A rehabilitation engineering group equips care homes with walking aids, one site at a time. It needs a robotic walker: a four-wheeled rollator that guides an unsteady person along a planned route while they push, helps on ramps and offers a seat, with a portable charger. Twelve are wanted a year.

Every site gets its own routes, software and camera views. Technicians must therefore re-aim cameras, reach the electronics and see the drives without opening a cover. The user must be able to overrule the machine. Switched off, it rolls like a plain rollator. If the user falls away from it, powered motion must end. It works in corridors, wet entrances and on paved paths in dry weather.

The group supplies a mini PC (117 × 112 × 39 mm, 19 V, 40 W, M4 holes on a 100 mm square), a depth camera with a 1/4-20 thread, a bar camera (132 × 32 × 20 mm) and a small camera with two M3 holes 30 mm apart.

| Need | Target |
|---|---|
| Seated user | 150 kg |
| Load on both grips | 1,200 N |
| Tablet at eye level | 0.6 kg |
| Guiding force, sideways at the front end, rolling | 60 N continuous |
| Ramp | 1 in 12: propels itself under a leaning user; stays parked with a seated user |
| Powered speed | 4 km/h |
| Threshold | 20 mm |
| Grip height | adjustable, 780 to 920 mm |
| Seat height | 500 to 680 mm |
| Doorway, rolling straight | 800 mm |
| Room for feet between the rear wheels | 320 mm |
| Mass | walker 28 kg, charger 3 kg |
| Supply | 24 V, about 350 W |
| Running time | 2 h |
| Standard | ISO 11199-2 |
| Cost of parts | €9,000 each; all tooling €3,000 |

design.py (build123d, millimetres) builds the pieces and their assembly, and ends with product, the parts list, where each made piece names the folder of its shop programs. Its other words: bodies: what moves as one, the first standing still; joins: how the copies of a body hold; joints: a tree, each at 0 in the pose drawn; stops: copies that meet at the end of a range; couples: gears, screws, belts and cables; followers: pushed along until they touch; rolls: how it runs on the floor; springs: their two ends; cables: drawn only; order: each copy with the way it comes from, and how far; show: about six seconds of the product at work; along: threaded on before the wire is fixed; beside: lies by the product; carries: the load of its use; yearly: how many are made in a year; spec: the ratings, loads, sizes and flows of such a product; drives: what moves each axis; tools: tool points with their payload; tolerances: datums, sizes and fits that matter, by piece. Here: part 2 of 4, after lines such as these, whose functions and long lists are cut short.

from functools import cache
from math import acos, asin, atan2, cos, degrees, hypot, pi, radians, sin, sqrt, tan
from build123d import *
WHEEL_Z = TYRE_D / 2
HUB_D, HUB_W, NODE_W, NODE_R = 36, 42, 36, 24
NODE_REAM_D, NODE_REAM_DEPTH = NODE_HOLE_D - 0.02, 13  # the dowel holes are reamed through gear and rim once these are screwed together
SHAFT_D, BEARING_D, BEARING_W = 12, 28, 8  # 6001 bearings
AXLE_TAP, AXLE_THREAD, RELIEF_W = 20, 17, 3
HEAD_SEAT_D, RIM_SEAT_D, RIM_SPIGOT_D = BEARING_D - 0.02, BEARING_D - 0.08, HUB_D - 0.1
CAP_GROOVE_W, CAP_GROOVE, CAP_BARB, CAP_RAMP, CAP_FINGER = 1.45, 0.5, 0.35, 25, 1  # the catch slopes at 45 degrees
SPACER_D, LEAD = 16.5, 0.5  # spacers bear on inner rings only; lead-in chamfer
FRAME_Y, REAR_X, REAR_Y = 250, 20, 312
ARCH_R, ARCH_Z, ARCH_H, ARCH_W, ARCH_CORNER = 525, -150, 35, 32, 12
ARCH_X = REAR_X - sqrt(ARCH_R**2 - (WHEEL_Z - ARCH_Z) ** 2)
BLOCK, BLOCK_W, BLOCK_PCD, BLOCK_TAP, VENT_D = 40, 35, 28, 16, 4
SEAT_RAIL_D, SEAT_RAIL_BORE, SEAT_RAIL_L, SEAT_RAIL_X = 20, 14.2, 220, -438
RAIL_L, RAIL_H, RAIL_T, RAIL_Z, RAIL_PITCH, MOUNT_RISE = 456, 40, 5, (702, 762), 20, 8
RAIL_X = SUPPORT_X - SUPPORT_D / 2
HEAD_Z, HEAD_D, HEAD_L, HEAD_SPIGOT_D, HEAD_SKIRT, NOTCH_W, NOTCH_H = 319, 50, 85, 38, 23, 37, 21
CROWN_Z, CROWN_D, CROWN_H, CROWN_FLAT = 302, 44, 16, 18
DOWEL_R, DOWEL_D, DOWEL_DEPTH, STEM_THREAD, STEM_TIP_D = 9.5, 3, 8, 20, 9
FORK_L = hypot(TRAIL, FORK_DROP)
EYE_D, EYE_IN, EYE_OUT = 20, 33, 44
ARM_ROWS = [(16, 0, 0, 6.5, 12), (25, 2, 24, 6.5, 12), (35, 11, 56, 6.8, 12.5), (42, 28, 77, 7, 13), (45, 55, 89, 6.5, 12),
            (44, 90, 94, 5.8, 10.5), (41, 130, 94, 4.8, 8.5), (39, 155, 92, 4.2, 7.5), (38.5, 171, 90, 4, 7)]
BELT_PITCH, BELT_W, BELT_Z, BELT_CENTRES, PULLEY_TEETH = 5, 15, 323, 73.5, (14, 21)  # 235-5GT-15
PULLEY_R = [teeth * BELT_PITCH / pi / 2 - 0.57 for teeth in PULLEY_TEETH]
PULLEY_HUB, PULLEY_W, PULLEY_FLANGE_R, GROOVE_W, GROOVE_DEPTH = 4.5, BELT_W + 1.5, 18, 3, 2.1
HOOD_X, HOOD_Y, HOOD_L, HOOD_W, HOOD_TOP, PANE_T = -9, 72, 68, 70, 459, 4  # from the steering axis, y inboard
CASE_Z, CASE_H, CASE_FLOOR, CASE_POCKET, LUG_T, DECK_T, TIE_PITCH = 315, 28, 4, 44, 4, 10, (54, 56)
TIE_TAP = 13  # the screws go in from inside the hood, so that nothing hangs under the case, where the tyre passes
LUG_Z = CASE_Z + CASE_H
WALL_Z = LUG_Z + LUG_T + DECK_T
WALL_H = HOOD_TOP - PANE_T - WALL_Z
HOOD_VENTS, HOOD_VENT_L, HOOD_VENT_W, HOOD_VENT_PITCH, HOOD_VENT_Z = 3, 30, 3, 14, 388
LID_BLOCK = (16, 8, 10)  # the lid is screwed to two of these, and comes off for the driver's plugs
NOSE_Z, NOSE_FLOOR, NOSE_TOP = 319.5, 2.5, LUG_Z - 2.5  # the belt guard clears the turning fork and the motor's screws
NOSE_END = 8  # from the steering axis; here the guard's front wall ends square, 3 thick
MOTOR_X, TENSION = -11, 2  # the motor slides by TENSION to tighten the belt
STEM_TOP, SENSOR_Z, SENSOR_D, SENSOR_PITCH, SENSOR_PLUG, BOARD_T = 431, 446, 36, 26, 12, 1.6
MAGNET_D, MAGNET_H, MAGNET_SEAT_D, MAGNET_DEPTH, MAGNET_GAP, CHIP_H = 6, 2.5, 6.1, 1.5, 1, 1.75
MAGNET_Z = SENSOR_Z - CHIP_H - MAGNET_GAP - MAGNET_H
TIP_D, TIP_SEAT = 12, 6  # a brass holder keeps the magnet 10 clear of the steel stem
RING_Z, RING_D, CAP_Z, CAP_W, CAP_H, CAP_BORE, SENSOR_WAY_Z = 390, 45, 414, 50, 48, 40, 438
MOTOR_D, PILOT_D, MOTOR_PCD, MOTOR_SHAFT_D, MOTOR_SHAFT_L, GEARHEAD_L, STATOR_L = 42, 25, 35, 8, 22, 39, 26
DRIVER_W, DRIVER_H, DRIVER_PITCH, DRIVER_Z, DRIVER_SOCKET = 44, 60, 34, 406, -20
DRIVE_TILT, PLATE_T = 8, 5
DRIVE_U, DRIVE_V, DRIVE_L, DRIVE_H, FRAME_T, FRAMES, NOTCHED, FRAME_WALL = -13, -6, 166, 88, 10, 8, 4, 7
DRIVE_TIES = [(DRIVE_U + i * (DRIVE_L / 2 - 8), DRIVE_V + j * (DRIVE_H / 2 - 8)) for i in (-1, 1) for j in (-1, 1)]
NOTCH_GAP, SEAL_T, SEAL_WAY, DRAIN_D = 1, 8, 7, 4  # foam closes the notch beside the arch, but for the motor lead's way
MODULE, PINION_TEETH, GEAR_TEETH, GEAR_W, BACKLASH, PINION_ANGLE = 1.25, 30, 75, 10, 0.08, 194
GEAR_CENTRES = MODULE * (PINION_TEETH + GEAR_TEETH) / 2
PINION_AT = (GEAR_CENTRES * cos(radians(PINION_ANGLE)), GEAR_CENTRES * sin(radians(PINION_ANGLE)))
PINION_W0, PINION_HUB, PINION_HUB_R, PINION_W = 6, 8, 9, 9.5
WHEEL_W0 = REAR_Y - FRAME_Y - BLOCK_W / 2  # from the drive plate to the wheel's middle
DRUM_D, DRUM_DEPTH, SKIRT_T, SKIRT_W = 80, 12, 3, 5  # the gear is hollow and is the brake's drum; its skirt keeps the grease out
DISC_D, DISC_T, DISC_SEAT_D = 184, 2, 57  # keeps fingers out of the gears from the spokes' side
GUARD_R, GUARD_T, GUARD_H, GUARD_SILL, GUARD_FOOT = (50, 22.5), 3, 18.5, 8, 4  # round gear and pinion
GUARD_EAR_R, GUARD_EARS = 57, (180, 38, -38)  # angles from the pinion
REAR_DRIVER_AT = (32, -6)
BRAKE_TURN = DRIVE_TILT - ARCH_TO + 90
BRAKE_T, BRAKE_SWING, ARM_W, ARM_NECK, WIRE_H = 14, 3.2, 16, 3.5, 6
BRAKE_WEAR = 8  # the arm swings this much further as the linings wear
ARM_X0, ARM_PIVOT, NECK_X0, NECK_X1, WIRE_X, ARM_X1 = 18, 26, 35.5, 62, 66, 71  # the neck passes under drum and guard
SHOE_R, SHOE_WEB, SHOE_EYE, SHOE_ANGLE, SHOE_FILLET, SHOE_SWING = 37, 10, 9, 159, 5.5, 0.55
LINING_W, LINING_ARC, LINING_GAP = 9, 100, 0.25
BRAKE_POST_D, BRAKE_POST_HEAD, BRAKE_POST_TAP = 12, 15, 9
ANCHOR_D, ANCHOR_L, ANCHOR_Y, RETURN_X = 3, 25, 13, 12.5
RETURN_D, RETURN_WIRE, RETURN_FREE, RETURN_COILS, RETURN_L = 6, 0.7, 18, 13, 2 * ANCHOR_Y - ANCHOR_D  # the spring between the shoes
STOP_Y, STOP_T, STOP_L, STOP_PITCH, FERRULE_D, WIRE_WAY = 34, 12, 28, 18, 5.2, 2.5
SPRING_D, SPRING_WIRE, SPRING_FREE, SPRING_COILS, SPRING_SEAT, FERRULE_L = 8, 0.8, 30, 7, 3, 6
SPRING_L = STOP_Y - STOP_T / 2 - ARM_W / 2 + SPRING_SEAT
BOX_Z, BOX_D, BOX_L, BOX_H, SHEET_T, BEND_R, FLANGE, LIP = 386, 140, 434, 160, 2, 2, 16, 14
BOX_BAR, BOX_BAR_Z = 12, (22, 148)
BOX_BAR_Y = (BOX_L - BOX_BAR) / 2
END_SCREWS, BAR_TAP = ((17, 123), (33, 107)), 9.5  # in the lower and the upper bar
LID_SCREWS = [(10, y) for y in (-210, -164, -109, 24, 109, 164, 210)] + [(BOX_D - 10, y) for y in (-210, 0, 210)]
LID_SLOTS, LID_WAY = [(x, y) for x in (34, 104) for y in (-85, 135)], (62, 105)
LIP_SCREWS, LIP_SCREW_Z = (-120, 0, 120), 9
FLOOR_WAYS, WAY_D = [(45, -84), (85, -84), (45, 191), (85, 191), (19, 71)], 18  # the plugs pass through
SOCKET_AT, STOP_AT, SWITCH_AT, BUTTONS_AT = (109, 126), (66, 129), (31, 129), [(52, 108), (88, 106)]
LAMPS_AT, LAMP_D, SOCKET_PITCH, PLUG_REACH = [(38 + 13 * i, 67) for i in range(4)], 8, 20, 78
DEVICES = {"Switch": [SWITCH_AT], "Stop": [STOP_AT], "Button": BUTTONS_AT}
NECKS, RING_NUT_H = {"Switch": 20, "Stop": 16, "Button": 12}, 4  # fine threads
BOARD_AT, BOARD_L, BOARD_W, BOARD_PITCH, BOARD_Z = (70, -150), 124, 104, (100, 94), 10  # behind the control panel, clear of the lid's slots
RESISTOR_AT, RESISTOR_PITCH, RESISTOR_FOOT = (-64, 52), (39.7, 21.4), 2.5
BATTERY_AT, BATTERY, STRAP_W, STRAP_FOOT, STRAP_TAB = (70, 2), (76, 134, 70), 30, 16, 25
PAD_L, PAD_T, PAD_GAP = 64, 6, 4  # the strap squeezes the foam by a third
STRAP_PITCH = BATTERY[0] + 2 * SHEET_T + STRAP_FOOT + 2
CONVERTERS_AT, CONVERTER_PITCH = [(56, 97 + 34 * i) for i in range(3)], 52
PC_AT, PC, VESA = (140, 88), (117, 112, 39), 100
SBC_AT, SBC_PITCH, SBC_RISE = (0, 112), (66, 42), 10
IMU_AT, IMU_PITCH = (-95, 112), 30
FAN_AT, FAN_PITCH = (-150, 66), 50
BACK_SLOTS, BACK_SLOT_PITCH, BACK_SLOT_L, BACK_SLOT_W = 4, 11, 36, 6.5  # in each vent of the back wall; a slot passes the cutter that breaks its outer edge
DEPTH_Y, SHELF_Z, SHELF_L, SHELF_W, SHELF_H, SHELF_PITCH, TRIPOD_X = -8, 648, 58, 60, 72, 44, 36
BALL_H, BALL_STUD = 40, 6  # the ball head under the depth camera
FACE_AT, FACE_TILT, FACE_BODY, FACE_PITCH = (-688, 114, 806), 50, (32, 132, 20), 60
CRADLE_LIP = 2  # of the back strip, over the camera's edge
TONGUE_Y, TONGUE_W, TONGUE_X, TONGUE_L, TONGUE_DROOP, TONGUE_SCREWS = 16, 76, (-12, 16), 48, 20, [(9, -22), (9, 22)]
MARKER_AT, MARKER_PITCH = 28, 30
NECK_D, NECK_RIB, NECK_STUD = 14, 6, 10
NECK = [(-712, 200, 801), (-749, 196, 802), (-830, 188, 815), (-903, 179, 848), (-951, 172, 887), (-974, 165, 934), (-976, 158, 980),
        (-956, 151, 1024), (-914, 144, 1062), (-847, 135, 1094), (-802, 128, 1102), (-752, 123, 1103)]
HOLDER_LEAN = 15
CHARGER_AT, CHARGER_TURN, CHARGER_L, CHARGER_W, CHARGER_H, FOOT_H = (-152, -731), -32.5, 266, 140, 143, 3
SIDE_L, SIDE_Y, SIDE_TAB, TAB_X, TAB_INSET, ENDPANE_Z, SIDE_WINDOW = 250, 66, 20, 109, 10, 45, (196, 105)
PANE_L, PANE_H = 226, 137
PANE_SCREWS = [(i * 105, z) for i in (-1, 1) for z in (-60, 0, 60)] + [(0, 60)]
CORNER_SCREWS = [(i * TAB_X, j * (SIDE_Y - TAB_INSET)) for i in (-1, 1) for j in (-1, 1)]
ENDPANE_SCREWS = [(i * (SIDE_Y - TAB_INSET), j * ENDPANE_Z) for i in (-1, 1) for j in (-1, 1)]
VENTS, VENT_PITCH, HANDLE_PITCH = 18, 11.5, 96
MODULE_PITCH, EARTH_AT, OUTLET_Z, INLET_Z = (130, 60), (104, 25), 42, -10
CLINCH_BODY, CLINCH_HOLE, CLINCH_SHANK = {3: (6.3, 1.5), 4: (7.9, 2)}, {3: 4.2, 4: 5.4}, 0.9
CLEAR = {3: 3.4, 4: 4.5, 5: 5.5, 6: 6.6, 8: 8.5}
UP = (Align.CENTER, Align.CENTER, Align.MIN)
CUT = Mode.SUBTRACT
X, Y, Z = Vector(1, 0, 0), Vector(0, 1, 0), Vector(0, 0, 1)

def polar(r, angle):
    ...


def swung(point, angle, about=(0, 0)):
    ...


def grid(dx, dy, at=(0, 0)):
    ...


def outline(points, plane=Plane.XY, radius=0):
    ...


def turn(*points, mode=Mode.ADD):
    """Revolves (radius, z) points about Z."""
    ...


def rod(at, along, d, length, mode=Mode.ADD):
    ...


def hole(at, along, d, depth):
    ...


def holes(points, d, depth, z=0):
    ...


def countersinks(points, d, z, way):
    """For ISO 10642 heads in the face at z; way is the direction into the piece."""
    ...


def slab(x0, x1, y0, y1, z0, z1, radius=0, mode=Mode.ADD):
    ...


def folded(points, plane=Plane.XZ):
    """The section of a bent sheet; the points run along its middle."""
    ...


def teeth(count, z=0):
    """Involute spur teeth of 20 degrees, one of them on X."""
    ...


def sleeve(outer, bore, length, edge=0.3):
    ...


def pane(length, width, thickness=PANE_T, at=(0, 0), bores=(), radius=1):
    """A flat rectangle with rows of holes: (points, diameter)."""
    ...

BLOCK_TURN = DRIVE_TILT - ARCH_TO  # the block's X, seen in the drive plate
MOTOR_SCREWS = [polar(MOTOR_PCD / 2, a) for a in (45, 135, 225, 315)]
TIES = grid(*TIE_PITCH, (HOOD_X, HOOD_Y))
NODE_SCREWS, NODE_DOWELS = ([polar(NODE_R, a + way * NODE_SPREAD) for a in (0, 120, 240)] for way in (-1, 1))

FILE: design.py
def make_rear_axle():
    r, shoulder, end, nut = SHAFT_D / 2, WHEEL_W0 - HUB_W / 2, WHEEL_W0 + HUB_W / 2 - 0.3, 1 - BLOCK_W
    with BuildPart() as axle:
        tip = nut - AXLE_THREAD
        turn((0, tip), (4, tip), (5, tip + 1), (5, nut - RELIEF_W), (3.9, nut - RELIEF_W), (3.9, nut), (r - LEAD, nut), (r - 0.01, nut + LEAD), (r - 0.01, 0),
             (SPACER_D / 2 - 0.02, 0), (SPACER_D / 2 - 0.02, shoulder), (r, shoulder), (r, end - LEAD), (r - LEAD, end), (0, end))
        hole((0, 0, end), -Z, 8, AXLE_TAP)
    return axle.part


def make_axle_lever():
    """It takes the place of the inboard fork screw."""
    with BuildPart() as lever:
        turn((0, -25), (3.2, -25), (4, -24), (4, 0), (7, 0), (8, 3), (8, 12), (6, 14), (0, 14))
        extrude(outline([(0, 5), (30, 9), (55, 8), (55, 12), (30, 14), (0, 13)], Plane.XZ, 1), 5, both=True)
    return lever.part


def make_hub_cap():
    r, bore, barb, catch = 20, RIM_SPIGOT_D / 2 + 0.2, RIM_SPIGOT_D / 2 - CAP_BARB, CAP_GROOVE_W + 0.05
    ramp = (bore - barb) / tan(radians(CAP_RAMP))
    with BuildPart() as cap:
        turn((bore, 0), (r, 0), (r, 8), (17, 11), (0, 11), (0, 9.5), (16.4, 9.5), (r - CAP_FINGER, 7.3), (r - CAP_FINGER, 3), (bore, 2.5))
        for angle in (0, 120, 240):  # three barbed fingers
            revolve(outline([(bore, 0), (barb, ramp), (barb, catch), (bore, catch + bore - barb)], Plane.XZ.rotated((0, 0, angle - 8))), Axis.Z, 16)
        with PolarLocations(19, 3), GridLocations(0, 7, 1, 2):
            Box(4, 0.8, 7.3, align=UP, mode=CUT)
        with PolarLocations(19, 3, 60):  # pry notches
            Box(4, 7, 1.5, align=UP, mode=CUT)
    return cap.part


# ---------------------------------------------------------------- casters
def make_fork_crown():
    with BuildPart() as crown:
        turn((9.2, 0), (16, 0), (CROWN_D / 2, 5), (CROWN_D / 2, CROWN_H - LEAD), (CROWN_D / 2 - LEAD, CROWN_H), (SHAFT_D / 2, CROWN_H),
             (SHAFT_D / 2, 3 + LEAD), (SHAFT_D / 2 + LEAD, 3), (9.2, 3))
        slab(-CROWN_D, CROWN_D, -CROWN_FLAT, CROWN_FLAT, 0, CROWN_H, mode=Mode.INTERSECT)
        hole((DOWEL_R, 0, CROWN_H), -Z, DOWEL_D - 0.02, DOWEL_DEPTH)
    return crown.part


@cache
def fork_arm_blank():
    """The arm as cast: X outward, Y toward the axle."""
    with BuildPart() as arm:
        for out, down, heading, thick, wide in ARM_ROWS:
            with BuildSketch(Plane((out, down, 0), x_dir=Z, z_dir=(*polar(1, heading), 0))):
                Ellipse(wide, thick)
        loft()
        rod((EYE_IN, FORK_L, 0), X, EYE_D, EYE_OUT - EYE_IN)
    return arm.part


def make_fork_arm():
    with BuildPart() as arm:
        add(fork_arm_blank())
        slab(0, CROWN_FLAT, -20, 20, -20, 20, mode=CUT)
        hole((EYE_IN, FORK_L, 0), X, CLEAR[8], EYE_OUT - EYE_IN)
    return arm.part


STEM_SHOULDER = HEAD_Z + HEAD_L - CROWN_Z


def make_caster_stem():
    r, top, relief, end = SHAFT_D / 2, STEM_TOP - CROWN_Z, STEM_SHOULDER - 0.5, STEM_SHOULDER + STEM_THREAD
    tip = STEM_TIP_D / 2 - 0.03
    with BuildPart() as stem:
        turn((0, 0), (9 - LEAD, 0), (9, LEAD), (9, 3), (r + 0.02, 3), (r + 0.02, CROWN_H - 1), (r, CROWN_H - LEAD), (r, relief), (4.7, relief),
             (4.7, relief + RELIEF_W), (r, relief + RELIEF_W), (r, end - 1.5), (tip, end), (tip, top - LEAD), (tip - LEAD, top), (0, top))
    return stem.part


def make_magnet_holder():
    """The origin is the stem's end."""
    r, floor = TIP_D / 2, MAGNET_Z - STEM_TOP
    with BuildPart() as holder:
        turn((0, -TIP_SEAT), (r, -TIP_SEAT), (r, floor + MAGNET_DEPTH - LEAD), (r - LEAD, floor + MAGNET_DEPTH), (0, floor + MAGNET_DEPTH))
        hole((0, 0, 0), -Z, STEM_TIP_D, TIP_SEAT)
        hole((0, 0, floor), Z, MAGNET_SEAT_D, MAGNET_DEPTH)
    return holder.part


def make_magnet():
    with BuildPart() as magnet:
        Cylinder(MAGNET_D / 2, MAGNET_H, align=UP)
    return magnet.part


def make_stem_spacer():
    return sleeve(SPACER_D, SHAFT_D + 0.2, HEAD_L - HEAD_SKIRT - 2 * BEARING_W)


def make_stem_washer():
    return sleeve(SPACER_D, SHAFT_D + 0.2, 4)


def grooves(count, radius, z, height):
    with BuildSketch(Plane.XY.offset(z)) as sketch:
        with PolarLocations(radius, count):
            SlotOverall(2 * GROOVE_DEPTH, GROOVE_W)
    extrude(sketch.sketch, height, mode=CUT)


def make_stem_pulley():
    r, bore, top = PULLEY_R[1], SHAFT_D / 2 + 0.015, HEAD_Z + HEAD_SKIRT - CROWN_Z - CROWN_H
    with BuildPart() as pulley:
        turn((bore + LEAD, 0), (13.5, 0), (13.5, PULLEY_HUB - 1), (PULLEY_FLANGE_R, PULLEY_HUB - 1), (PULLEY_FLANGE_R, PULLEY_HUB), (r, PULLEY_HUB), (r, PULLEY_HUB + PULLEY_W - LEAD),
             (r - LEAD, PULLEY_HUB + PULLEY_W), (SPACER_D / 2, PULLEY_HUB + PULLEY_W), (SPACER_D / 2, top), (bore, top), (bore, LEAD))
        grooves(PULLEY_TEETH[1], r, PULLEY_HUB, PULLEY_W)
        hole((DOWEL_R, 0, 0), Z, DOWEL_D, DOWEL_DEPTH)
    return pulley.part


MOTOR_PULLEY_Z = LUG_Z + LUG_T - BELT_Z - BELT_W - 1.5  # from the gearhead's face
PULLEY_SCREW_Z, PULLEY_SCREW_L = 8, 5


def make_motor_pulley():
    """It is flanged on top only, so that the belt slides on from below; the set screw lies in a groove."""
    r, end = PULLEY_R[0], 1 + PULLEY_W
    with BuildPart() as pulley:
        turn((4, 0), (13, 0), (13, 1), (r, 1), (r, end - LEAD), (r - LEAD, end), (4, end))
        grooves(PULLEY_TEETH[0], r, 1, PULLEY_W)
        hole((0, 0, PULLEY_SCREW_Z), X, 4, r)
    return pulley.part


def make_belt():
    small, large = PULLEY_R
    wrap = degrees(acos((large - small) / BELT_CENTRES))
    with BuildPart() as belt:
        with BuildSketch():
            with BuildLine():
                a = [Vector(polar(large + 0.9, t)) for t in (wrap, 180, -wrap)]
                b = [Vector(polar(small + 0.9, t)) + X * BELT_CENTRES for t in (-wrap, 0, wrap)]
                ThreePointArc(*a)
                Line(a[2], b[0])
                ThreePointArc(*b)
                Line(b[2], a[0])
            trace(line_width=1.8)
        extrude(amount=BELT_W)
    return belt.part


CASE_END, CASE_CORNER = HOOD_W / 2 - 10, 7


def make_belt_case():
    with BuildPart() as case:
        slab(-HOOD_L / 2, HOOD_L / 2, -HOOD_W / 2, HOOD_W / 2, 0, CASE_H, 2)
        slab(-CASE_POCKET / 2, CASE_POCKET / 2, -HOOD_W, CASE_END, CASE_FLOOR, CASE_H, CASE_CORNER, CUT)
        holes(grid(*TIE_PITCH), 3, TIE_TAP, CASE_H - TIE_TAP)
    return case.part


def belt_guard(inboard):
    """A trough under the belt, from the mouth of its case to the caster head."""
    mouth, edge = inboard * (HOOD_Y - HOOD_W / 2), HOOD_X - CASE_POCKET / 2
    with BuildPart() as guard:
        extrude(outline([(-24.5, 0), (19, 0), (19, mouth), (edge - 6, mouth)], Plane.XY.offset(NOSE_Z)), NOSE_TOP - NOSE_Z, dir=Z)
        extrude(outline([(-21.5, 0), (16, 0), (16, mouth), (edge, mouth)], Plane.XY.offset(NOSE_Z + NOSE_FLOOR)), CASE_H, dir=Z, mode=CUT)
        hole((0, 0, NOSE_Z), Z, HEAD_D + 1, CASE_H)
        slab(-HEAD_D, 0, -NOSE_END, NOSE_END, NOSE_Z, NOSE_TOP, mode=CUT)
    return guard.part


def make_left_belt_guard():
    return belt_guard(1)


def make_right_belt_guard():
    return belt_guard(-1)


def make_hood_deck():
    with BuildPart() as deck:
        add(pane(HOOD_L, HOOD_W, DECK_T, (HOOD_X, HOOD_Y), [(TIES, CLEAR[3])]))
        half = DRIVER_W / 2 + 1.5  # the window passes the motor and the driver
        slab(MOTOR_X - MOTOR_D / 2 - 2, HOOD_X + HOOD_L / 2 - PANE_T - 0.5, HOOD_Y - half, HOOD_Y + half, 0, DECK_T, 2, CUT)
    return deck.part


def make_hood_side():
    return pane(HOOD_L, WALL_H, PANE_T, (HOOD_X, WALL_H / 2), [([(0, SENSOR_WAY_Z - WALL_Z)], 6)], 0.5)


def make_hood_front():
    with BuildPart() as front:
        add(pane(HOOD_W - 2 * PANE_T, WALL_H, PANE_T, (0, WALL_H / 2), radius=0.5))
        with BuildSketch(), Locations((0, HOOD_VENT_Z - WALL_Z)), GridLocations(HOOD_VENT_PITCH, 0, HOOD_VENTS, 1):
            SlotOverall(HOOD_VENT_L, HOOD_VENT_W, rotation=90)
        extrude(amount=PANE_T, mode=CUT)
    return front.part


def make_hood_back():
    z = DRIVER_Z - WALL_Z
    return pane(HOOD_W - 2 * PANE_T, WALL_H, PANE_T, (0, WALL_H / 2), [([(i * DRIVER_PITCH / 2, z) for i in (-1, 1)], CLEAR[3]), ([(0, z + DRIVER_SOCKET)], 12)], 0.5)


LID_BLOCKS = [(HOOD_X, HOOD_Y + i * (HOOD_W / 2 - PANE_T - LID_BLOCK[1] / 2)) for i in (-1, 1)]


def make_hood_lid():
    return pane(HOOD_L, HOOD_W, PANE_T, (HOOD_X, HOOD_Y), [(LID_BLOCKS, CLEAR[3])])


def make_lid_block():
    return pane(*LID_BLOCK, bores=[([(0, 0)], 3)], radius=0.5)


CAP_SCREW_Z, RING_SEAT = 5, HEAD_Z + HEAD_L + 1 - RING_Z


def make_sensor_ring():
    bore, shoulder = HEAD_SPIGOT_D / 2 + 0.025, CAP_Z - RING_Z
    with BuildPart() as ring:
        turn((bore + LEAD, 0), (RING_D / 2, 0), (RING_D / 2, shoulder), (CAP_BORE / 2, shoulder), (CAP_BORE / 2, shoulder + 9.5), (CAP_BORE / 2 - LEAD, shoulder + 10),
             (15, shoulder + 10), (15, RING_SEAT), (bore, RING_SEAT), (bore, LEAD))
        hole((-RING_D / 2, 0, shoulder + CAP_SCREW_Z), X, 3, RING_D)
    return ring.part


def make_sensor_cap():
    board = SENSOR_Z + BOARD_T - CAP_Z
    with BuildPart() as cap:
        slab(-CAP_W / 2, CAP_W / 2, -CAP_W / 2, CAP_W / 2, 0, CAP_H, 2)
        chamfer(cap.edges().group_by(Axis.Z)[-1], 1)
        turn((0, 0), (CAP_BORE / 2 + 0.2 + LEAD, 0), (CAP_BORE / 2 + 0.2, LEAD), (CAP_BORE / 2 + 0.2, CAP_H - 4), (0, CAP_H - 4), mode=CUT)
        for i in (-1, 1):
            rod((i * SENSOR_PITCH / 2, 0, board), Z, 6, CAP_H - 3 - board)
            hole((i * SENSOR_PITCH / 2, 0, board), Z, 1.8, 7)
        hole((-CAP_W / 2, 0, CAP_SCREW_Z), X, CLEAR[3], CAP_W)
        hole((0, 0, SENSOR_WAY_Z - CAP_Z), Y, 6, CAP_W)
    return cap.part


def make_sensor_board():
    with BuildPart() as board:
        Cylinder(SENSOR_D / 2, BOARD_T, align=UP)
        holes([(i * SENSOR_PITCH / 2, 0) for i in (-1, 1)], 2.7, BOARD_T)
    return board.part


def make_reflector():
    with BuildPart() as reflector:
        with BuildSketch(Plane.YZ):
            RectangleRounded(26, 24, 3)
        extrude(amount=HEAD_D)
        turn((HEAD_D / 2, -20), (HEAD_D / 2 + 1, -20), (HEAD_D / 2 + 1, 20), (HEAD_D / 2, 20), mode=Mode.INTERSECT)
    return reflector.part


# ---------------------------------------------------------------- gearmotors and drivers; Z points out of the mounting face
def make_gearhead():
    r = MOTOR_D / 2
    with BuildPart() as gearhead:
        turn((0, -GEARHEAD_L), (r, -GEARHEAD_L), (r, -13), (r - LEAD, -12.5), (r, -12), (r, -LEAD), (r - LEAD, 0), (PILOT_D / 2, 0), (PILOT_D / 2, 2),
             (MOTOR_SHAFT_D / 2 + 0.02, 2), (MOTOR_SHAFT_D / 2 + 0.02, -16), (0, -16))
        holes(MOTOR_SCREWS, 4, 8, -8)
    return gearhead.part


def make_motor():
    with BuildPart() as motor:
        rod((0, 0, -GEARHEAD_L), -Z, MOTOR_D, STATOR_L)
        chamfer(motor.edges().filter_by(GeomType.CIRCLE), 0.8)
    return motor.part


def make_steering_encoder():
    z, r = -GEARHEAD_L - STATOR_L, MOTOR_D / 2
    with BuildPart() as encoder:
        turn((0, z), (r, z), (r, z - 5), (r - 3, z - 5), (r - 3, z - 18), (r, z - 18), (r, z - 37), (r - 2, z - 39), (8, z - 39), (8, z - 41), (0, z - 41))
        holes([polar(14, a) for a in (0, 120, 240)], 4, 2, z - 39)
    return encoder.part


def make_drive_encoder():
    z, r = -GEARHEAD_L - STATOR_L, MOTOR_D / 2
    with BuildPart() as encoder:
        turn((0, z), (r, z), (r, z - 10), (r - 2, z - 12), (0, z - 12))
    return encoder.part


def make_output_shaft():
    with BuildPart() as shaft:
        rod((0, 0, -15.9), Z, MOTOR_SHAFT_D - 0.02, MOTOR_SHAFT_L + 15.9)
        chamfer(shaft.edges().sort_by(Axis.Z)[-1], LEAD)
        slab(3, 5, -4, 4, 4, MOTOR_SHAFT_L, mode=CUT)
    return shaft.part


def make_driver():
    with BuildPart() as driver:
        slab(-DRIVER_W / 2, DRIVER_W / 2, -DRIVER_H / 2, DRIVER_H / 2, 0, 4, 2)
        for i in (-1, 1):
            rod((i * DRIVER_PITCH / 2, 0, 0), Z, 7, 6)
            hole((i * DRIVER_PITCH / 2, 0, 0), Z, 3, 6)
            slab(i * 14 - 8, i * 14 + 8, DRIVER_H / 2 - 9, DRIVER_H / 2, 4, 10)  # motor and sensor sockets
            rod((i * 17, -21, 4), Z, 8, 6)
        slab(-6, 6, 2, 14, 4, 5.5)
        slab(-5, 5, DRIVER_SOCKET - 3, DRIVER_SOCKET + 3, 0, 3, mode=CUT)  # socket for supply and CAN
        with Locations((0, -10, 4)), GridLocations(8, 8, 3, 2):
            Box(5, 6, 1, align=UP)
    return driver.part


# ---------------------------------------------------------------- rear drives and brakes
PLATE_BLOCK_SCREWS = [polar(BLOCK_PCD / 2, BLOCK_TURN + a) for a in (45, 135, 225, 315)]
PLATE_MOTOR_SCREWS = [(PINION_AT[0] + x, PINION_AT[1] + y) for x, y in (polar(MOTOR_PCD / 2, PINION_ANGLE + a) for a in (45, 135, 225, 315))]
GUARD_SCREWS = [polar(GUARD_EAR_R, PINION_ANGLE + a) for a in GUARD_EARS]
STOP_SCREWS = [swung((WIRE_X + i * STOP_PITCH / 2, STOP_Y), BRAKE_TURN) for i in (-1, 1)]
SHOE_PIVOT = polar(SHOE_R - SHOE_EYE, SHOE_ANGLE)
BRAKE_POSTS = [swung(p, BRAKE_TURN) for p in (SHOE_PIVOT, (SHOE_PIVOT[0], -SHOE_PIVOT[1]), (ARM_PIVOT, 0))]
PLATE_ARC = swung((ARCH_X - REAR_X, ARCH_Z - WHEEL_Z), DRIVE_TILT)  # the centre of the arch's arc


def drive_plate(face):
    """face is the one that lies outboard: 1 the upper, 0 the lower."""
    far, top = WIRE_X + STOP_L / 2 + 3, STOP_Y + STOP_T / 2 + 4
    with BuildPart() as plate:
        with BuildSketch():
            with Locations((DRIVE_U, DRIVE_V)):
                RectangleRounded(DRIVE_L, DRIVE_H, 6)
            Circle(GUARD_R[0] + GUARD_T + 1)
            add(outline([swung(p, BRAKE_TURN) for p in ((20, -10), (55, -10), (far, top - 22), (far, top), (10, top))], radius=4))  # for the cable stop
        extrude(amount=PLATE_T)
        for points, d in (([(0, 0)], SPACER_D), ([PINION_AT], PILOT_D), (PLATE_MOTOR_SCREWS + STOP_SCREWS, CLEAR[4]), (DRIVE_TIES, 4), (GUARD_SCREWS, 3),
                          (PLATE_BLOCK_SCREWS + BRAKE_POSTS, CLEAR[5])):
            holes(points, d, PLATE_T)
        countersinks(PLATE_BLOCK_SCREWS, 5, face * PLATE_T, 1 - 2 * face)
        countersinks(BRAKE_POSTS, 5, (1 - face) * PLATE_T, 2 * face - 1)
    return plate.part


def make_left_drive_plate():
    return drive_plate(1)


def make_right_drive_plate():
    return drive_plate(0)


def arch_way(inset=0):
    """Where the arch crosses the housing's top wall; inset leaves room on its hollow side."""
    with BuildSketch() as way:
        with Locations(PLATE_ARC):
            Circle(ARCH_R + ARCH_H / 2 + NOTCH_GAP)
            Circle(ARCH_R - ARCH_H / 2 - NOTCH_GAP + inset, mode=CUT)
        with Locations((DRIVE_U, DRIVE_V + (DRIVE_H - FRAME_WALL) / 2)):
            Rectangle(DRIVE_L, FRAME_WALL, mode=Mode.INTERSECT)
    return way.sketch


def make_arch_seal():
    with BuildPart() as seal:
        extrude(arch_way(SEAL_WAY), SEAL_T, dir=Z)
    return seal.part


def housing_frame(notched):
    with BuildPart() as frame:
        with BuildSketch():
            with Locations((DRIVE_U, DRIVE_V)):
                RectangleRounded(DRIVE_L, DRIVE_H, 6)
                RectangleRounded(DRIVE_L - 2 * FRAME_WALL, DRIVE_H - 2 * FRAME_WALL, 3, mode=CUT)
            with Locations(*DRIVE_TIES):
                Circle(7.5)
                Circle(CLEAR[4] / 2, mode=CUT)
            if notched:
                add(arch_way(), mode=CUT)
        extrude(amount=FRAME_T)
    return frame.part


def make_housing_frame():
    return housing_frame(False)


def make_notched_frame():
    return housing_frame(True)


DRIVER_SCREWS = [(REAR_DRIVER_AT[0], REAR_DRIVER_AT[1] + i * DRIVER_PITCH / 2) for i in (-1, 1)]


def make_housing_cover():
    drain = (DRIVE_U + DRIVE_L / 2 - 20, DRIVE_V - DRIVE_H / 2 + FRAME_WALL + DRAIN_D / 2)  # at the lowest corner
    return pane(DRIVE_L, DRIVE_H, PANE_T, (DRIVE_U, DRIVE_V), [(DRIVE_TIES, CLEAR[4]), (DRIVER_SCREWS, CLEAR[3]), ([drain], DRAIN_D)], 6)


def make_pinion():
    with BuildPart() as pinion:
        extrude(teeth(PINION_TEETH, PINION_HUB), PINION_W, dir=Z)
        Cylinder(PINION_HUB_R, PINION_HUB, align=UP)
        turn((0, 0), (4 + LEAD, 0), (4, LEAD), (4, 30), (0, 30), mode=CUT)
        hole((0, 0, PINION_HUB / 2), X, 4, PINION_HUB_R)
    return pinion.part


GEAR_L = SKIRT_W + GEAR_W + DISC_T


def make_wheel_gear():
    """Gear and brake drum in one; the origin is in the drum's mouth."""
    bore, drum = HUB_D / 2, DRUM_D / 2
    with BuildPart() as gear:
        extrude(teeth(GEAR_TEETH, SKIRT_W), GEAR_W, dir=Z)
        Cylinder(drum + SKIRT_T, SKIRT_W, align=UP)
        Cylinder(DISC_SEAT_D / 2, GEAR_L, align=UP)
        turn((0, 0), (drum + LEAD, 0), (drum, LEAD), (drum, DRUM_DEPTH), (bore, DRUM_DEPTH), (bore, GEAR_L - LEAD), (bore + LEAD, GEAR_L), (0, GEAR_L), mode=CUT)
        holes(NODE_SCREWS, CLEAR[4], GEAR_L)
        countersinks(NODE_SCREWS, 4, DRUM_DEPTH, 1)
        holes(NODE_DOWELS, NODE_REAM_D, GEAR_L)
    return gear.part


def make_spoke_disc():
    with BuildPart() as disc:
        Cylinder(DISC_D / 2, DISC_T, align=UP)
        hole((0, 0, 0), Z, DISC_SEAT_D + 0.4, DISC_T)
    return disc.part


def make_gear_guard():
    """A fence round both gears, with a sill that closes round the drum's skirt; X points from the axle to the pinion."""
    ears = [polar(GUARD_EAR_R, a) for a in GUARD_EARS]
    with BuildPart() as guard:
        for x, r in zip((0, GEAR_CENTRES), GUARD_R):
            rod((x, 0, 0), Z, 2 * (r + GUARD_T), GUARD_H)
        with Locations(*ears):
            Cylinder(5.5, GUARD_FOOT, align=UP)
        for x, r in zip((0, GEAR_CENTRES), GUARD_R):
            hole((x, 0, 0), Z, 2 * r, GUARD_H)
        Cylinder(GUARD_R[0], GUARD_SILL, align=UP)
        hole((0, 0, 0), Z, DRUM_D + 2 * SKIRT_T + 1, GUARD_SILL)
        holes(ears, CLEAR[3], GUARD_FOOT)
        for way in (-1, 1):  # the brake arm passes through the upper slot, and the lower one drains
            pivot = Rot(0, 0, way * (BRAKE_TURN - PINION_ANGLE)) * Pos(ARM_PIVOT, 0, 0)
            with Locations(*[pivot * Rot(0, 0, way * swing) * Pos(GUARD_R[0] - ARM_PIVOT, 0, 0) for swing in (0, BRAKE_WEAR)]):
                Box(20, ARM_W + 5, ARM_NECK + 0.6, align=UP, mode=CUT)
        with BuildSketch(Plane.YZ.offset(GEAR_CENTRES)), Locations((0, PINION_W0 + PINION_HUB / 2 - PLATE_T)):  # for the pinion's set screw, and for grease
            SlotOverall(11, 5)
        extrude(amount=GUARD_R[1] + GUARD_T, mode=CUT)
    return guard.part


def make_brake_arm():
    with BuildPart() as arm:
        slab(ARM_X0, ARM_X1, -ARM_W / 2, ARM_W / 2, 0, BRAKE_T)
        slab(NECK_X0, NECK_X1, -ARM_W, ARM_W, ARM_NECK, BRAKE_T, mode=CUT)
        hole((ARM_PIVOT, 0, 0), Z, BRAKE_POST_D, BRAKE_T)
        hole((WIRE_X, -ARM_W / 2, WIRE_H), Y, WIRE_WAY, ARM_W)
    return arm.part


def brake_shoe_outline():
    inner = SHOE_R - SHOE_WEB
    reach = SHOE_R - SHOE_EYE
    neck = polar(inner, SHOE_ANGLE - degrees(acos((inner**2 + reach**2 - SHOE_EYE**2) / (2 * inner * reach))))  # where the eye meets the web
    toe, heel, knee = (sqrt(SHOE_R**2 - ARM_W**2 / 4), ARM_W / 2), (ARM_X0, ARM_W / 2), (ARM_X0, sqrt(inner**2 - ARM_X0**2))
    with BuildSketch() as sketch:
        with BuildLine():
            Polyline(knee, heel, toe)
            ThreePointArc(toe, (0, SHOE_R), polar(SHOE_R, SHOE_ANGLE))
            ThreePointArc(polar(SHOE_R, SHOE_ANGLE), (SHOE_PIVOT[0], SHOE_PIVOT[1] - SHOE_EYE), neck)
            ThreePointArc(neck, (0, inner), knee)
        make_face()
        for corners, radius in (((neck, knee), SHOE_FILLET), ((heel, toe), 1)):
            fillet([sketch.vertices().sort_by_distance((*p, 0))[0] for p in corners], radius)
    return sketch.sketch


def make_brake_shoe():
    """The origin is on the axle, in the shoe's middle plane; the lower shoe is the same, turned over."""
    with BuildPart() as shoe:
        extrude(brake_shoe_outline(), BRAKE_T / 2, both=True)
        hole((*SHOE_PIVOT, -BRAKE_T / 2), Z, BRAKE_POST_D, BRAKE_T)
        hole((ARM_X0, ANCHOR_Y, 0), X, ANCHOR_D, SHOE_R)
    return shoe.part


def make_brake_lining():
    with BuildPart() as lining:
        with BuildSketch(Plane.XZ.rotated((0, 0, 90 - LINING_ARC / 2))), Locations((SHOE_R, 0)):
            Rectangle(DRUM_D / 2 - LINING_GAP - SHOE_R, LINING_W, align=(Align.MIN, Align.CENTER))
        revolve(axis=Axis.Z, revolution_arc=LINING_ARC)
    return lining.part

def make_brake_post():
    r, head, top = BRAKE_POST_D / 2 - 0.03, BRAKE_POST_HEAD / 2, BRAKE_T + 0.3
    with BuildPart() as post:
        turn((0, 0), (r - 0.3, 0), (r, 0.3), (r, top), (head, top), (head, top + 1), (0, top + 1))
        hole((0, 0, 0), Z, 5, BRAKE_POST_TAP)
    return post.part


def make_spring_anchor():
    """The spring's hook lies in its neck, at the origin."""
    r, tip = ANCHOR_D / 2, -3.5
    with BuildPart() as pin:
        turn((0, tip), (r - 0.3, tip), (r, tip + 0.3), (r, -0.6), (r - 0.4, -0.4), (r - 0.4, 0.4), (r, 0.6), (r, tip + ANCHOR_L), (0, tip + ANCHOR_L))
    return pin.part


def make_cable_stop():
    with BuildPart() as stop:
        Box(STOP_T, STOP_L, STOP_T, align=UP)
        holes([(0, i * STOP_PITCH / 2) for i in (-1, 1)], 4, STOP_T)
        hole((-STOP_T / 2, 0, WIRE_H), X, FERRULE_D, FERRULE_L)
        hole((STOP_T / 2, 0, WIRE_H), -X, SPRING_D + 0.2, SPRING_SEAT)
        hole((-STOP_T / 2, 0, WIRE_H), X, WIRE_WAY, STOP_T)
    return stop.part


def coil_spring(outer, wire, length):
    with BuildPart() as spring:
        Cylinder(outer / 2, length, align=UP)
        Cylinder(outer / 2 - wire, length, align=UP, mode=CUT)
    return spring.part


def make_brake_spring():
    return coil_spring(SPRING_D, SPRING_WIRE, SPRING_L)


def make_shoe_spring():
    return coil_spring(RETURN_D, RETURN_WIRE, RETURN_L)


def make_cable_nipple():
    return sleeve(7, 1.6, 7)


# ---------------------------------------------------------------- electronics box
MID = SHEET_T / 2
PC_SCREWS, FAN_SCREWS = grid(VESA, VESA, PC_AT), grid(FAN_PITCH, FAN_PITCH, FAN_AT)
SBC_POSTS = grid(*SBC_PITCH, SBC_AT)
IMU_SCREWS = [(IMU_AT[0] + i * IMU_PITCH / 2, IMU_AT[1]) for i in (-1, 1)]
RESISTOR_FEET = [(i * RESISTOR_PITCH[0] / 2, i * RESISTOR_PITCH[1] / 2) for i in (-1, 1)]
RESISTOR_SCREWS = [(RESISTOR_AT[0] + x, RESISTOR_AT[1] - y) for x, y in RESISTOR_FEET]
BAR_ENDS = [(i * BOX_BAR_Y, z) for i in (-1, 1) for z in BOX_BAR_Z]
BOARD_POSTS = grid(*BOARD_PITCH, BOARD_AT)
STRAP_SCREWS = [(BATTERY_AT[0] + i * STRAP_PITCH / 2, BATTERY_AT[1]) for i in (-1, 1)]
CONVERTER_SCREWS = [(x + i * CONVERTER_PITCH / 2, y) for x, y in CONVERTERS_AT for i in (-1, 1)]
MARKER_SCREWS = [(x, TONGUE_Y + y) for x, y in TONGUE_SCREWS]
STANDOFF_D = 4.2


def make_box_shell():
    """Front, floor and rear lip in one piece."""
    back = BOX_D - SHEET_T - MID
    with BuildPart() as shell:
        extrude(folded([(FLANGE, BOX_H - MID), (MID, BOX_H - MID), (MID, MID), (back, MID), (back, LIP)]), BOX_L / 2, both=True)
        holes([p for p in LID_SCREWS if p[0] < FLANGE], CLINCH_HOLE[3], SHEET_T, BOX_H - SHEET_T)
        for points, d in ((FLOOR_WAYS, WAY_D), (BOARD_POSTS, STANDOFF_D), (STRAP_SCREWS, CLEAR[4]), (MARKER_SCREWS, CLINCH_HOLE[4]), (CONVERTER_SCREWS, CLEAR[3])):
            holes(points, d, SHEET_T)
        for y, z in BAR_ENDS:
            hole((0, y, z), X, CLEAR[4], SHEET_T)
        for y in LIP_SCREWS:
            hole((back - MID, y, LIP_SCREW_Z), X, CLINCH_HOLE[3], SHEET_T)
    return shell.part


def make_box_back():
    with BuildPart() as back:
        extrude(folded([(BOX_D - FLANGE, BOX_H - MID), (BOX_D - MID, BOX_H - MID), (BOX_D - MID, 0)]), BOX_L / 2, both=True)
        holes([p for p in LID_SCREWS if p[0] > FLANGE], CLINCH_HOLE[3], SHEET_T, BOX_H - SHEET_T)
        for points, d in ((BAR_ENDS + PC_SCREWS + FAN_SCREWS, CLEAR[4]), (SBC_POSTS, STANDOFF_D), (IMU_SCREWS + RESISTOR_SCREWS + [(y, LIP_SCREW_Z) for y in LIP_SCREWS], CLEAR[3])):
            for y, z in points:
                hole((BOX_D, y, z), -X, d, SHEET_T)
        with BuildSketch(Plane.YZ.offset(BOX_D)):  # vents
            with Locations(*BACK_VENTS), GridLocations(BACK_SLOT_PITCH, 0, BACK_SLOTS, 1):
                SlotOverall(BACK_SLOT_L, BACK_SLOT_W, rotation=90)
        extrude(amount=-SHEET_T, mode=CUT)
    return back.part


BACK_VENTS = [FAN_AT, (0, 50), PC_AT]


def box_bar(screws):
    with BuildPart() as bar:
        slab(SHEET_T, BOX_D - SHEET_T, -BOX_BAR / 2, BOX_BAR / 2, -BOX_BAR / 2, BOX_BAR / 2)
        hole((SHEET_T, 0, 0), X, 4, BAR_TAP)
        hole((BOX_D - SHEET_T, 0, 0), -X, 4, BAR_TAP)
        for x in screws:
            hole((x, -BOX_BAR / 2, 0), Y, 3, BOX_BAR)
    return bar.part


def make_lower_bar():
    return box_bar(END_SCREWS[0])


def make_upper_bar():
    return box_bar(END_SCREWS[1])


END_HOLES = [(x, z) for row, z in zip(END_SCREWS, BOX_BAR_Z) for x in row]
SOCKET_SCREWS = [(i * SOCKET_PITCH / 2, -i * SOCKET_PITCH / 2) for i in (-1, 1)]


def socket_holes(x, y):
    return [([(x, y)], 18), ([(x + dx, y + dy) for dx, dy in SOCKET_SCREWS], CLEAR[3])]


def make_control_panel():
    return pane(BOX_D, BOX_H, PANE_T, (BOX_D / 2, BOX_H / 2),
                [(END_HOLES, CLEAR[3]), *[(places, NECKS[use] + 0.3) for use, places in DEVICES.items()], (LAMPS_AT, LAMP_D + 0.2), *socket_holes(*SOCKET_AT)])


def make_box_end():
    return pane(BOX_D, BOX_H, PANE_T, (BOX_D / 2, BOX_H / 2), [(END_HOLES, CLEAR[3])])


def make_box_lid():
    with BuildPart() as lid:
        add(pane(BOX_D, BOX_L + 2 * PANE_T, PANE_T, (BOX_D / 2, 0), [(LID_SCREWS, CLEAR[3]), ([LID_WAY], WAY_D)]))
        with BuildSketch(), Locations(*LID_SLOTS):
            SlotOverall(38, 3)
        extrude(amount=PANE_T, mode=CUT)
    return lid.part


def grommet(panel, bore):
    r, rim = WAY_D / 2, WAY_D / 2 + 1.5
    with BuildPart() as piece:
        turn((bore / 2, -1.5), (rim, -1.5), (rim, 0), (r, 0), (r, panel), (rim, panel), (rim, panel + 1.5), (bore / 2, panel + 1.5))
    return piece.part


def make_floor_grommet():
    return grommet(SHEET_T, 6)


def make_lid_grommet():
    return grommet(PANE_T, 8)


def make_power_board():
    return pane(BOARD_L, BOARD_W, BOARD_T, bores=[(grid(*BOARD_PITCH), 3.2)], radius=3)


def make_battery():
    with BuildPart() as battery:
        Box(*BATTERY, align=UP)
        fillet(battery.edges(), 5)
    return battery.part


def make_battery_strap():
    """A hoop across the pack, and a tab over each of its ends."""
    side, end, top = BATTERY[0] / 2 + MID + 0.5, BATTERY[1] / 2 + MID + 0.5, BATTERY[2] + PAD_GAP + MID
    with BuildPart() as strap:
        half = [(side + STRAP_FOOT, MID), (side, MID), (side, top)]
        extrude(folded(half + [(-x, z) for x, z in reversed(half)]), STRAP_W / 2, both=True)
        extrude(folded([(-end, top - STRAP_TAB), (-end, top), (end, top), (end, top - STRAP_TAB)], Plane.YZ), STRAP_W / 2, both=True)
        holes([(i * STRAP_PITCH / 2, 0) for i in (-1, 1)], CLINCH_HOLE[4], SHEET_T)
    return strap.part


def make_battery_pad():
    return pane(PAD_L, STRAP_W, PAD_T)


def make_brake_resistor():
    with BuildPart() as resistor:
        slab(-25, 25, -7, 7, 0, 16)
        for x, y in RESISTOR_FEET:
            slab(x - 5, x + 5, *sorted((0, y * 1.36)), 0, RESISTOR_FOOT)
        holes(RESISTOR_FEET, 3.2, RESISTOR_FOOT)
        rod((-31, 0, 8), X, 2, 62)
    return resistor.part


def make_converter():
    with BuildPart() as converter:
        slab(-32, 32, -14, 14, 0, 14, 2)
        with Locations((0, 0, 14)), GridLocations(0, 6, 1, 5):
            Box(44, 2, 6, align=UP)
        holes([(i * CONVERTER_PITCH / 2, 0) for i in (-1, 1)], 3, 7)
    return converter.part


def make_mini_pc():
    with BuildPart() as pc:
        slab(-PC[0] / 2, PC[0] / 2, -PC[1] / 2, PC[1] / 2, 0, PC[2], 8)
        holes(grid(VESA, VESA), 4, 7)
        with Locations((-PC[0] / 2, 0, 20)), GridLocations(0, 19, 1, 5):  # USB, network and supply sockets
            Box(8, 13, 12, mode=CUT)
    return pc.part


def make_computer():
    with BuildPart() as board:
        add(pane(86, 55, BOARD_T, bores=[(grid(*SBC_PITCH), 3.2)], radius=6))
        for box in ((-45, -24, -8, 8, 14), (-44, -30, 9, 17, 11), (30, 44, -7, 7, 8), (-27, 27, 21, 26, 10), (-27, 27, -26, -21, 10), (-8, 7, -7, 8, 3), (12, 24, -6, 6, 3)):
            slab(*box[:4], BOARD_T, box[4])
    return board.part


def make_fan():
    with BuildPart() as fan:
        slab(-30, 30, -30, 30, 0, 15, 4)
        hole((0, 0, 0), Z, 56, 15)
        Cylinder(12, 15, align=UP)
        with Locations((0, 0, 7.5)), PolarLocations(20, 7):
            Box(18, 14, 1.2, rotation=(40, 0, 0))
        holes(grid(FAN_PITCH, FAN_PITCH), 4, 15)
    return fan.part


def make_inertial_unit():
    with BuildPart() as unit:
        slab(-20, 20, -14, 14, 0, 12, 3)
        holes([(i * IMU_PITCH / 2, 0) for i in (-1, 1)], 3, 7)
    return unit.part


def panel_device(neck, bezel, height, depth, dome=1):
    """Z points out of the panel."""
    with BuildPart() as device:
        turn((0, -depth), (neck / 2 - LEAD, -depth), (neck / 2, LEAD - depth), (neck / 2, 0), (bezel / 2, 0), (bezel / 2, 1.5), (bezel / 2 - 1, 2), (neck / 2 - 1, 2),
             (neck / 2 - 1, height - dome), (neck / 2 - 1 - dome, height), (0, height))
    return device.part


def ring_nut(use):
    return sleeve(NECKS[use] + 4, NECKS[use], RING_NUT_H)


def make_main_switch():
    return panel_device(NECKS["Switch"], 23, 5, 22)


def make_button():
    return panel_device(NECKS["Button"], 15, 5, 20)


def make_lamp():
    return panel_device(LAMP_D, 10, 4.5, 18, 1.5)


def make_stop_switch():
    return panel_device(NECKS["Stop"], 20, 6, 30)


def make_stop_key():
    with BuildPart() as key:
        turn((0, 0), (12, 0), (12, 3), (9, 6), (3, 7), (2.5, 14), (0, 14))
    return key.part


def make_cord_clip():
    """A spring clip; its mouth is round the origin."""
    with BuildPart() as clip:
        with BuildSketch():
            Circle(SEAT_RAIL_D / 2 + 2.5)
            for way in (-1, 1):
                add(outline([(8, way * 1), (44, way * 12), (44, way * 16), (8, way * 9)], radius=1))
            Circle(SEAT_RAIL_D / 2, mode=CUT)
            Rectangle(20, 14, align=(Align.MAX, Align.CENTER), mode=CUT)
        extrude(amount=7, both=True)
        for way in (-1, 1):  # round finger pads
            rod((31, way * 11.2, 0), polar(1, way * 101), 28, 3)
    return clip.part


def make_socket():
    with BuildPart() as socket:
        slab(-13.5, 13.5, -13.5, 13.5, 0, 3, 3)
        turn((0, -16), (8.9, -16), (8.9, 0), (10, 0), (10, 14), (7.5, 14), (7.5, 4), (0, 4))
        holes(SOCKET_SCREWS, 3.2, 3)
    return socket.part


def make_plug():
    with BuildPart() as plug:
        turn((10, 5), (13, 5), (14, 7), (14, 26), (12.5, 28), (12, 54), (11, 55), (11, 56), (12, 57), (11.5, PLUG_REACH - 4), (8, PLUG_REACH),
             (3.6, PLUG_REACH), (3.6, PLUG_REACH - 12), (0, PLUG_REACH - 12), (0, 14), (10, 14))
        with Locations((0, 0, 11)), PolarLocations(15, 12):
            Cylinder(2, 13, align=UP, mode=CUT)
    return plug.part


def make_dust_cap():
    with BuildPart() as cap:
        turn((10, 0), (14, 0), (14, 17), (12, 20), (3, 20), (3, 23), (0, 23), (0, 14), (10, 14))
        with Locations((0, 0, 3)), PolarLocations(15, 12):
            Cylinder(2, 12, align=UP, mode=CUT)
    return cap.part


def make_speaker():
    with BuildPart() as speaker:
        slab(-34, 34, -41.5, 41.5, 0, 31, 2)
        chamfer(speaker.edges().filter_by(Plane.XY), 0.8)
        for x in (-8, 10):
            slab(x - 6, x + 6, -42, -37, 13, 17, mode=CUT)
    return speaker.part


# ---------------------------------------------------------------- cameras and tablet holder
def make_camera_shelf():
    with BuildPart() as shelf:
        extrude(folded([(-MID, SHELF_H), (-MID, -MID), (-SHELF_L, -MID)]), SHELF_W / 2, both=True)
        holes([(-TRIPOD_X, 0)], 6.8, SHEET_T, -SHEET_T)
        for i in (-1, 1):
            hole((0, i * SHELF_PITCH / 2, RAIL_Z[0] + MOUNT_RISE - SHELF_Z), -X, CLEAR[4], SHEET_T)
    return shelf.part


def make_depth_camera():
    with BuildPart() as camera:
        extrude(outline([(-24, -76), (22, -85), (22, 85), (-24, 76)], Plane.XY.offset(22), 12), 32, dir=Z)
        fillet(camera.edges().filter_by(Plane.XY), 7)
        slab(-24, 20, -32, 32, 0, 8, 10)
        rod((0, 0, 8), Z, 22, 15)
        hole((0, 0, 0), Z, 6.35, 9)  # tripod thread 1/4-20
        with BuildSketch(Plane.YZ.offset(-24)), Locations((0, 38)):  # the front window
            SlotOverall(112, 16)
        extrude(amount=0.6, mode=CUT)
        for y in (-38, -12, 14, 38):
            hole((-25, y, 38), X, 12, 3)
    return camera.part


def make_ball_head():
    """A knob locks its ball; the camera is screwed onto its stud."""
    with BuildPart() as head:
        turn((0, 0), (14, 0), (14, 22), (10, 27), (5, 29), (5, 35), (11, 36), (11, BALL_H), (3.175, BALL_H), (3.175, BALL_H + BALL_STUD), (0, BALL_H + BALL_STUD))
        rod((-13, 0, 13), -X, 5, 8)
        rod((-20, 0, 13), -X, 14, 9)
        hole((0, 0, 0), Z, 6.35, 8)
    return head.part


def make_tripod_screw():
    with BuildPart() as screw:
        turn((0, -9), (3.175, -9), (3.175, 0), (7, 0), (7, 3), (6, 4), (0, 4))
        slab(-7, 7, -0.8, 0.8, 2.5, 4, mode=CUT)
    return screw.part


def make_face_camera():
    with BuildPart() as camera:
        Box(*FACE_BODY)
        fillet(camera.edges().filter_by(Axis.Y), 2)
        for y in (-34, 0, 26):  # the lenses look up at the user
            hole((FACE_BODY[0] / 2, y, 0), -X, 9, 1)
        hole((-6, -36, FACE_BODY[2] / 2), -Z, 3, 0.5)  # lamp
    return camera.part


def make_camera_cradle():
    """Two loops on a back strip, and a foot that is screwed to the upper rail."""
    w, length, h = (size / 2 for size in FACE_BODY)
    rail, top = RAIL_X - FACE_AT[0], RAIL_Z[1] + RAIL_H / 2 - FACE_AT[2]
    tilted = Plane.XZ.rotated((0, -FACE_TILT, 0))
    with BuildPart() as cradle:
        for y in (-length + 10, length - 10):
            with BuildSketch(tilted.offset(y)):
                RectangleRounded(2 * w + 5, 2 * h + 5, 2)
            extrude(amount=9, both=True)
        extrude(outline([(-w - 2.5, -h - 2.5), (4, -h - 2.5), (4, 0), (CRADLE_LIP - w, 0), (CRADLE_LIP - w, h + 2.5), (-w - 2.5, h + 2.5)], tilted), length - 2, both=True)
        slab(rail, rail + 5, -FACE_PITCH / 2 - 10, FACE_PITCH / 2 + 10, top - 20, -10)
        slab(rail - RAIL_T, rail + 5, -FACE_PITCH / 2 - 10, FACE_PITCH / 2 + 10, top, -10)
        with BuildSketch(tilted):
            RectangleRounded(2 * w + 0.3, 2 * h + 0.3, 0.5)
        extrude(amount=length, both=True, mode=CUT)
        for i in (-1, 1):
            hole((rail, i * FACE_PITCH / 2, top - RAIL_H / 2 + MOUNT_RISE), X, CLEAR[4], 5)
    return cradle.part


TONGUE_TIP = Pos(TONGUE_X[0], 0, -MID) * Rot(0, -TONGUE_DROOP, 0)


def make_camera_tongue():
    tip = (TONGUE_TIP * Pos(-TONGUE_L, 0, 0)).position
    with BuildPart() as tongue:
        extrude(folded([(TONGUE_X[1], -MID), (TONGUE_X[0], -MID), (tip.X, tip.Z)]), TONGUE_W / 2, both=True)
        holes(TONGUE_SCREWS, CLEAR[4], SHEET_T, -SHEET_T)
        with Locations(TONGUE_TIP):
            holes([(-MARKER_AT, i * MARKER_PITCH / 2) for i in (-1, 1)], CLEAR[3], SHEET_T, -MID)
    return tongue.part


def make_marker_camera():
    with BuildPart() as camera:
        slab(-17, 17, -25, 25, 0, 28, 3)
        rod((-17, 0, 14), -X, 18, 8)
        hole((-25, 0, 14), X, 12, 2)
        holes([(0, i * MARKER_PITCH / 2) for i in (-1, 1)], 3, 7)
    return camera.part


NECK_FOOT = Vector(NECK[0][0] - RAIL_X + RAIL_T, 0, NECK[0][2] - RAIL_Z[1] - RAIL_H / 2)


def make_neck_clamp():
    """The origin is on the top edge of the rail's front face."""
    with BuildPart() as clamp:
        with BuildSketch(Plane.XZ):
            with BuildLine():
                Polyline((-14, 20), (-14, -32), (0, -32), (0, 0), (8, 0))
                ThreePointArc((8, 0), (26, 16), (44, 0))
                Polyline((44, 0), (44, -24), (58, -24), (58, 4))
                ThreePointArc((58, 4), (24, 34), (-14, 20))
            make_face()
        extrude(amount=10, both=True)
        rod(NECK_FOOT, X, 18, -10 - NECK_FOOT.X)
        hole((44, 0, -14), X, 8, 14)
        hole(NECK_FOOT, X, 8, NECK_STUD + 2)
    return clamp.part


def make_clamp_screw():
    with BuildPart() as screw:
        turn((0, 0), (8, 0), (8, 3), (4, 5), (4, 58), (11, 58), (11, 68), (9, 70), (0, 70))
    return screw.part


def make_gooseneck():
    points = [Vector(p) - Vector(NECK[0]) for p in NECK]
    with BuildPart() as neck:
        with BuildLine():
            path = Spline(*points, tangents=(-X, X))
        count = 2 * round(path.length / NECK_RIB / 2)
        for i in range(count + 1):
            along = path % (i / count)
            with BuildSketch(Plane(path @ (i / count), x_dir=Y.cross(along), z_dir=along)):
                Circle(NECK_D / 2 - 0.7 * (i % 2))
        loft(ruled=True)
        for end in (points[0], points[-1]):  # M8 studs
            rod(end, X, 8, NECK_STUD)
    return neck.part


def make_tablet_holder():
    """The origin is the gooseneck's end; X points at the user."""
    with BuildPart() as holder:
        rod((0, 0, 0), X, 15, 14)
        with Locations(Pos(22, 0, 6) * Rot(0, -HOLDER_LEAN, 0)):
            with Locations(Plane((-20, 0, -4), z_dir=X)):
                Cylinder(17, 16, align=UP)
                with PolarLocations(18, 10):
                    Cylinder(3, 11, align=UP, mode=CUT)
            for size, at in (((12, 50, 80), (0, 0, 6)), ((8, 30, 40), (-1, 0, 62)), ((9, 76, 16), (-1, 0, 84)), ((7, 76, 16), (8, 0, -30)), ((6, 16, 68), (0, 0, -66)), ((14, 18, 18), (-11, 0, 32)), ((20, 10, 2), (-26, 0, 40))):
                with Locations(at):
                    Box(*size)
            for z, x, way in ((91, 0, -1), (-38, 8, 1)):  # the hooks of the two jaws
                for y in (-31, 31):
                    with Locations((x + 13, y, z)):
                        Box(28, 12, 3)
                    with Locations((x + 26, y, z + way * 4)):
                        Box(3, 12, 10)
        hole((0, 0, 0), X, 8, NECK_STUD + 2)
    return holder.part


# ---------------------------------------------------------------- charger; the origin is under the middle of its base, FOOT_H above the floor
def make_charger_base():
    return pane(CHARGER_L, CHARGER_W, SHEET_T, bores=[(CORNER_SCREWS, CLEAR[3]), (grid(*MODULE_PITCH) + [EARTH_AT], CLEAR[4])], radius=2)


def make_charger_top():
    vents = [((i - (VENTS - 1) / 2) * VENT_PITCH, j * (SIDE_Y - 5)) for i in range(VENTS) for j in (-1, 1)]
    return pane(CHARGER_L, CHARGER_W, SHEET_T, bores=[(CORNER_SCREWS, CLEAR[3]), (vents, 3.5), ([(i * HANDLE_PITCH / 2, 0) for i in (-1, 1)], CLEAR[4])], radius=2)


# the seats of a frame's clinch nuts, and the way that each faces
FRAME_NUTS = ([((x, y, SHEET_T), Z) for x, y in PANE_SCREWS]
              + [((i * TAB_X, j * (CHARGER_H / 2 - SHEET_T), TAB_INSET), -Y * j) for i in (-1, 1) for j in (-1, 1)]
              + [((i * (SIDE_L / 2 - SHEET_T), j * ENDPANE_Z, TAB_INSET), -X * i) for i in (-1, 1) for j in (-1, 1)])


def make_charger_frame():
    """A window frame with two end flanges and four tabs; Z points inward from its outer face."""
    x, y = SIDE_L / 2 - MID, CHARGER_H / 2 - MID
    edge = BEND_R + SHEET_T
    with BuildPart() as frame:
        extrude(folded([(-x, FLANGE), (-x, MID), (x, MID), (x, FLANGE)]), CHARGER_H / 2 - edge, both=True)
        for i in (-1, 1):
            extrude(folded([(-y, FLANGE), (-y, MID), (y, MID), (y, FLANGE)], Plane.YZ.offset(i * TAB_X)), SIDE_TAB / 2 - 2, both=True)
        slab(-SIDE_WINDOW[0] / 2, SIDE_WINDOW[0] / 2, -SIDE_WINDOW[1] / 2, SIDE_WINDOW[1] / 2, 0, SHEET_T, 3, CUT)
        for mouth, way in FRAME_NUTS:
            hole(mouth, -way, CLINCH_HOLE[3], SHEET_T)
    return frame.part


def make_charger_pane():
    return pane(PANE_L, PANE_H, 3, bores=[(PANE_SCREWS, CLEAR[3])])


def make_outlet_pane():
    return pane(2 * SIDE_Y, CHARGER_H - 1, bores=[(ENDPANE_SCREWS, CLEAR[3]), *socket_holes(0, OUTLET_Z)])


def make_inlet_pane():
    return pane(2 * SIDE_Y, CHARGER_H - 1, bores=[(ENDPANE_SCREWS, CLEAR[3]), ([(0, INLET_Z)], 12.2)])


def make_charger_handle():
    with BuildPart() as handle:
        rod((-78, 0, 26), X, 12, 156)
        chamfer(handle.edges().filter_by(GeomType.CIRCLE), LEAD)
        for i in (-1, 1):
            rod((i * HANDLE_PITCH / 2, 0, 0), Z, 10, 26)
            hole((i * HANDLE_PITCH / 2, 0, 0), Z, 4, 12)
    return handle.part


def make_charger_module():
    with BuildPart() as module:
        slab(-80, 80, -42, 42, 0, 44, 3)
        with Locations((0, 0, 44)), GridLocations(0, 9, 1, 9):
            Box(140, 2, 8, align=UP)
        holes(grid(*MODULE_PITCH), 4, 7)
    return module.part


def make_gland():
    with BuildPart() as gland:
        extrude(outline([polar(8.65, a) for a in range(0, 360, 60)]), 3.5, dir=Z)
        turn((0, -8), (6, -8), (6, 5.5), (8.3, 5.5), (8.3, 16), (6, 22), (0, 22))
        hole((0, 0, -8), Z, 7, 30)
    return gland.part
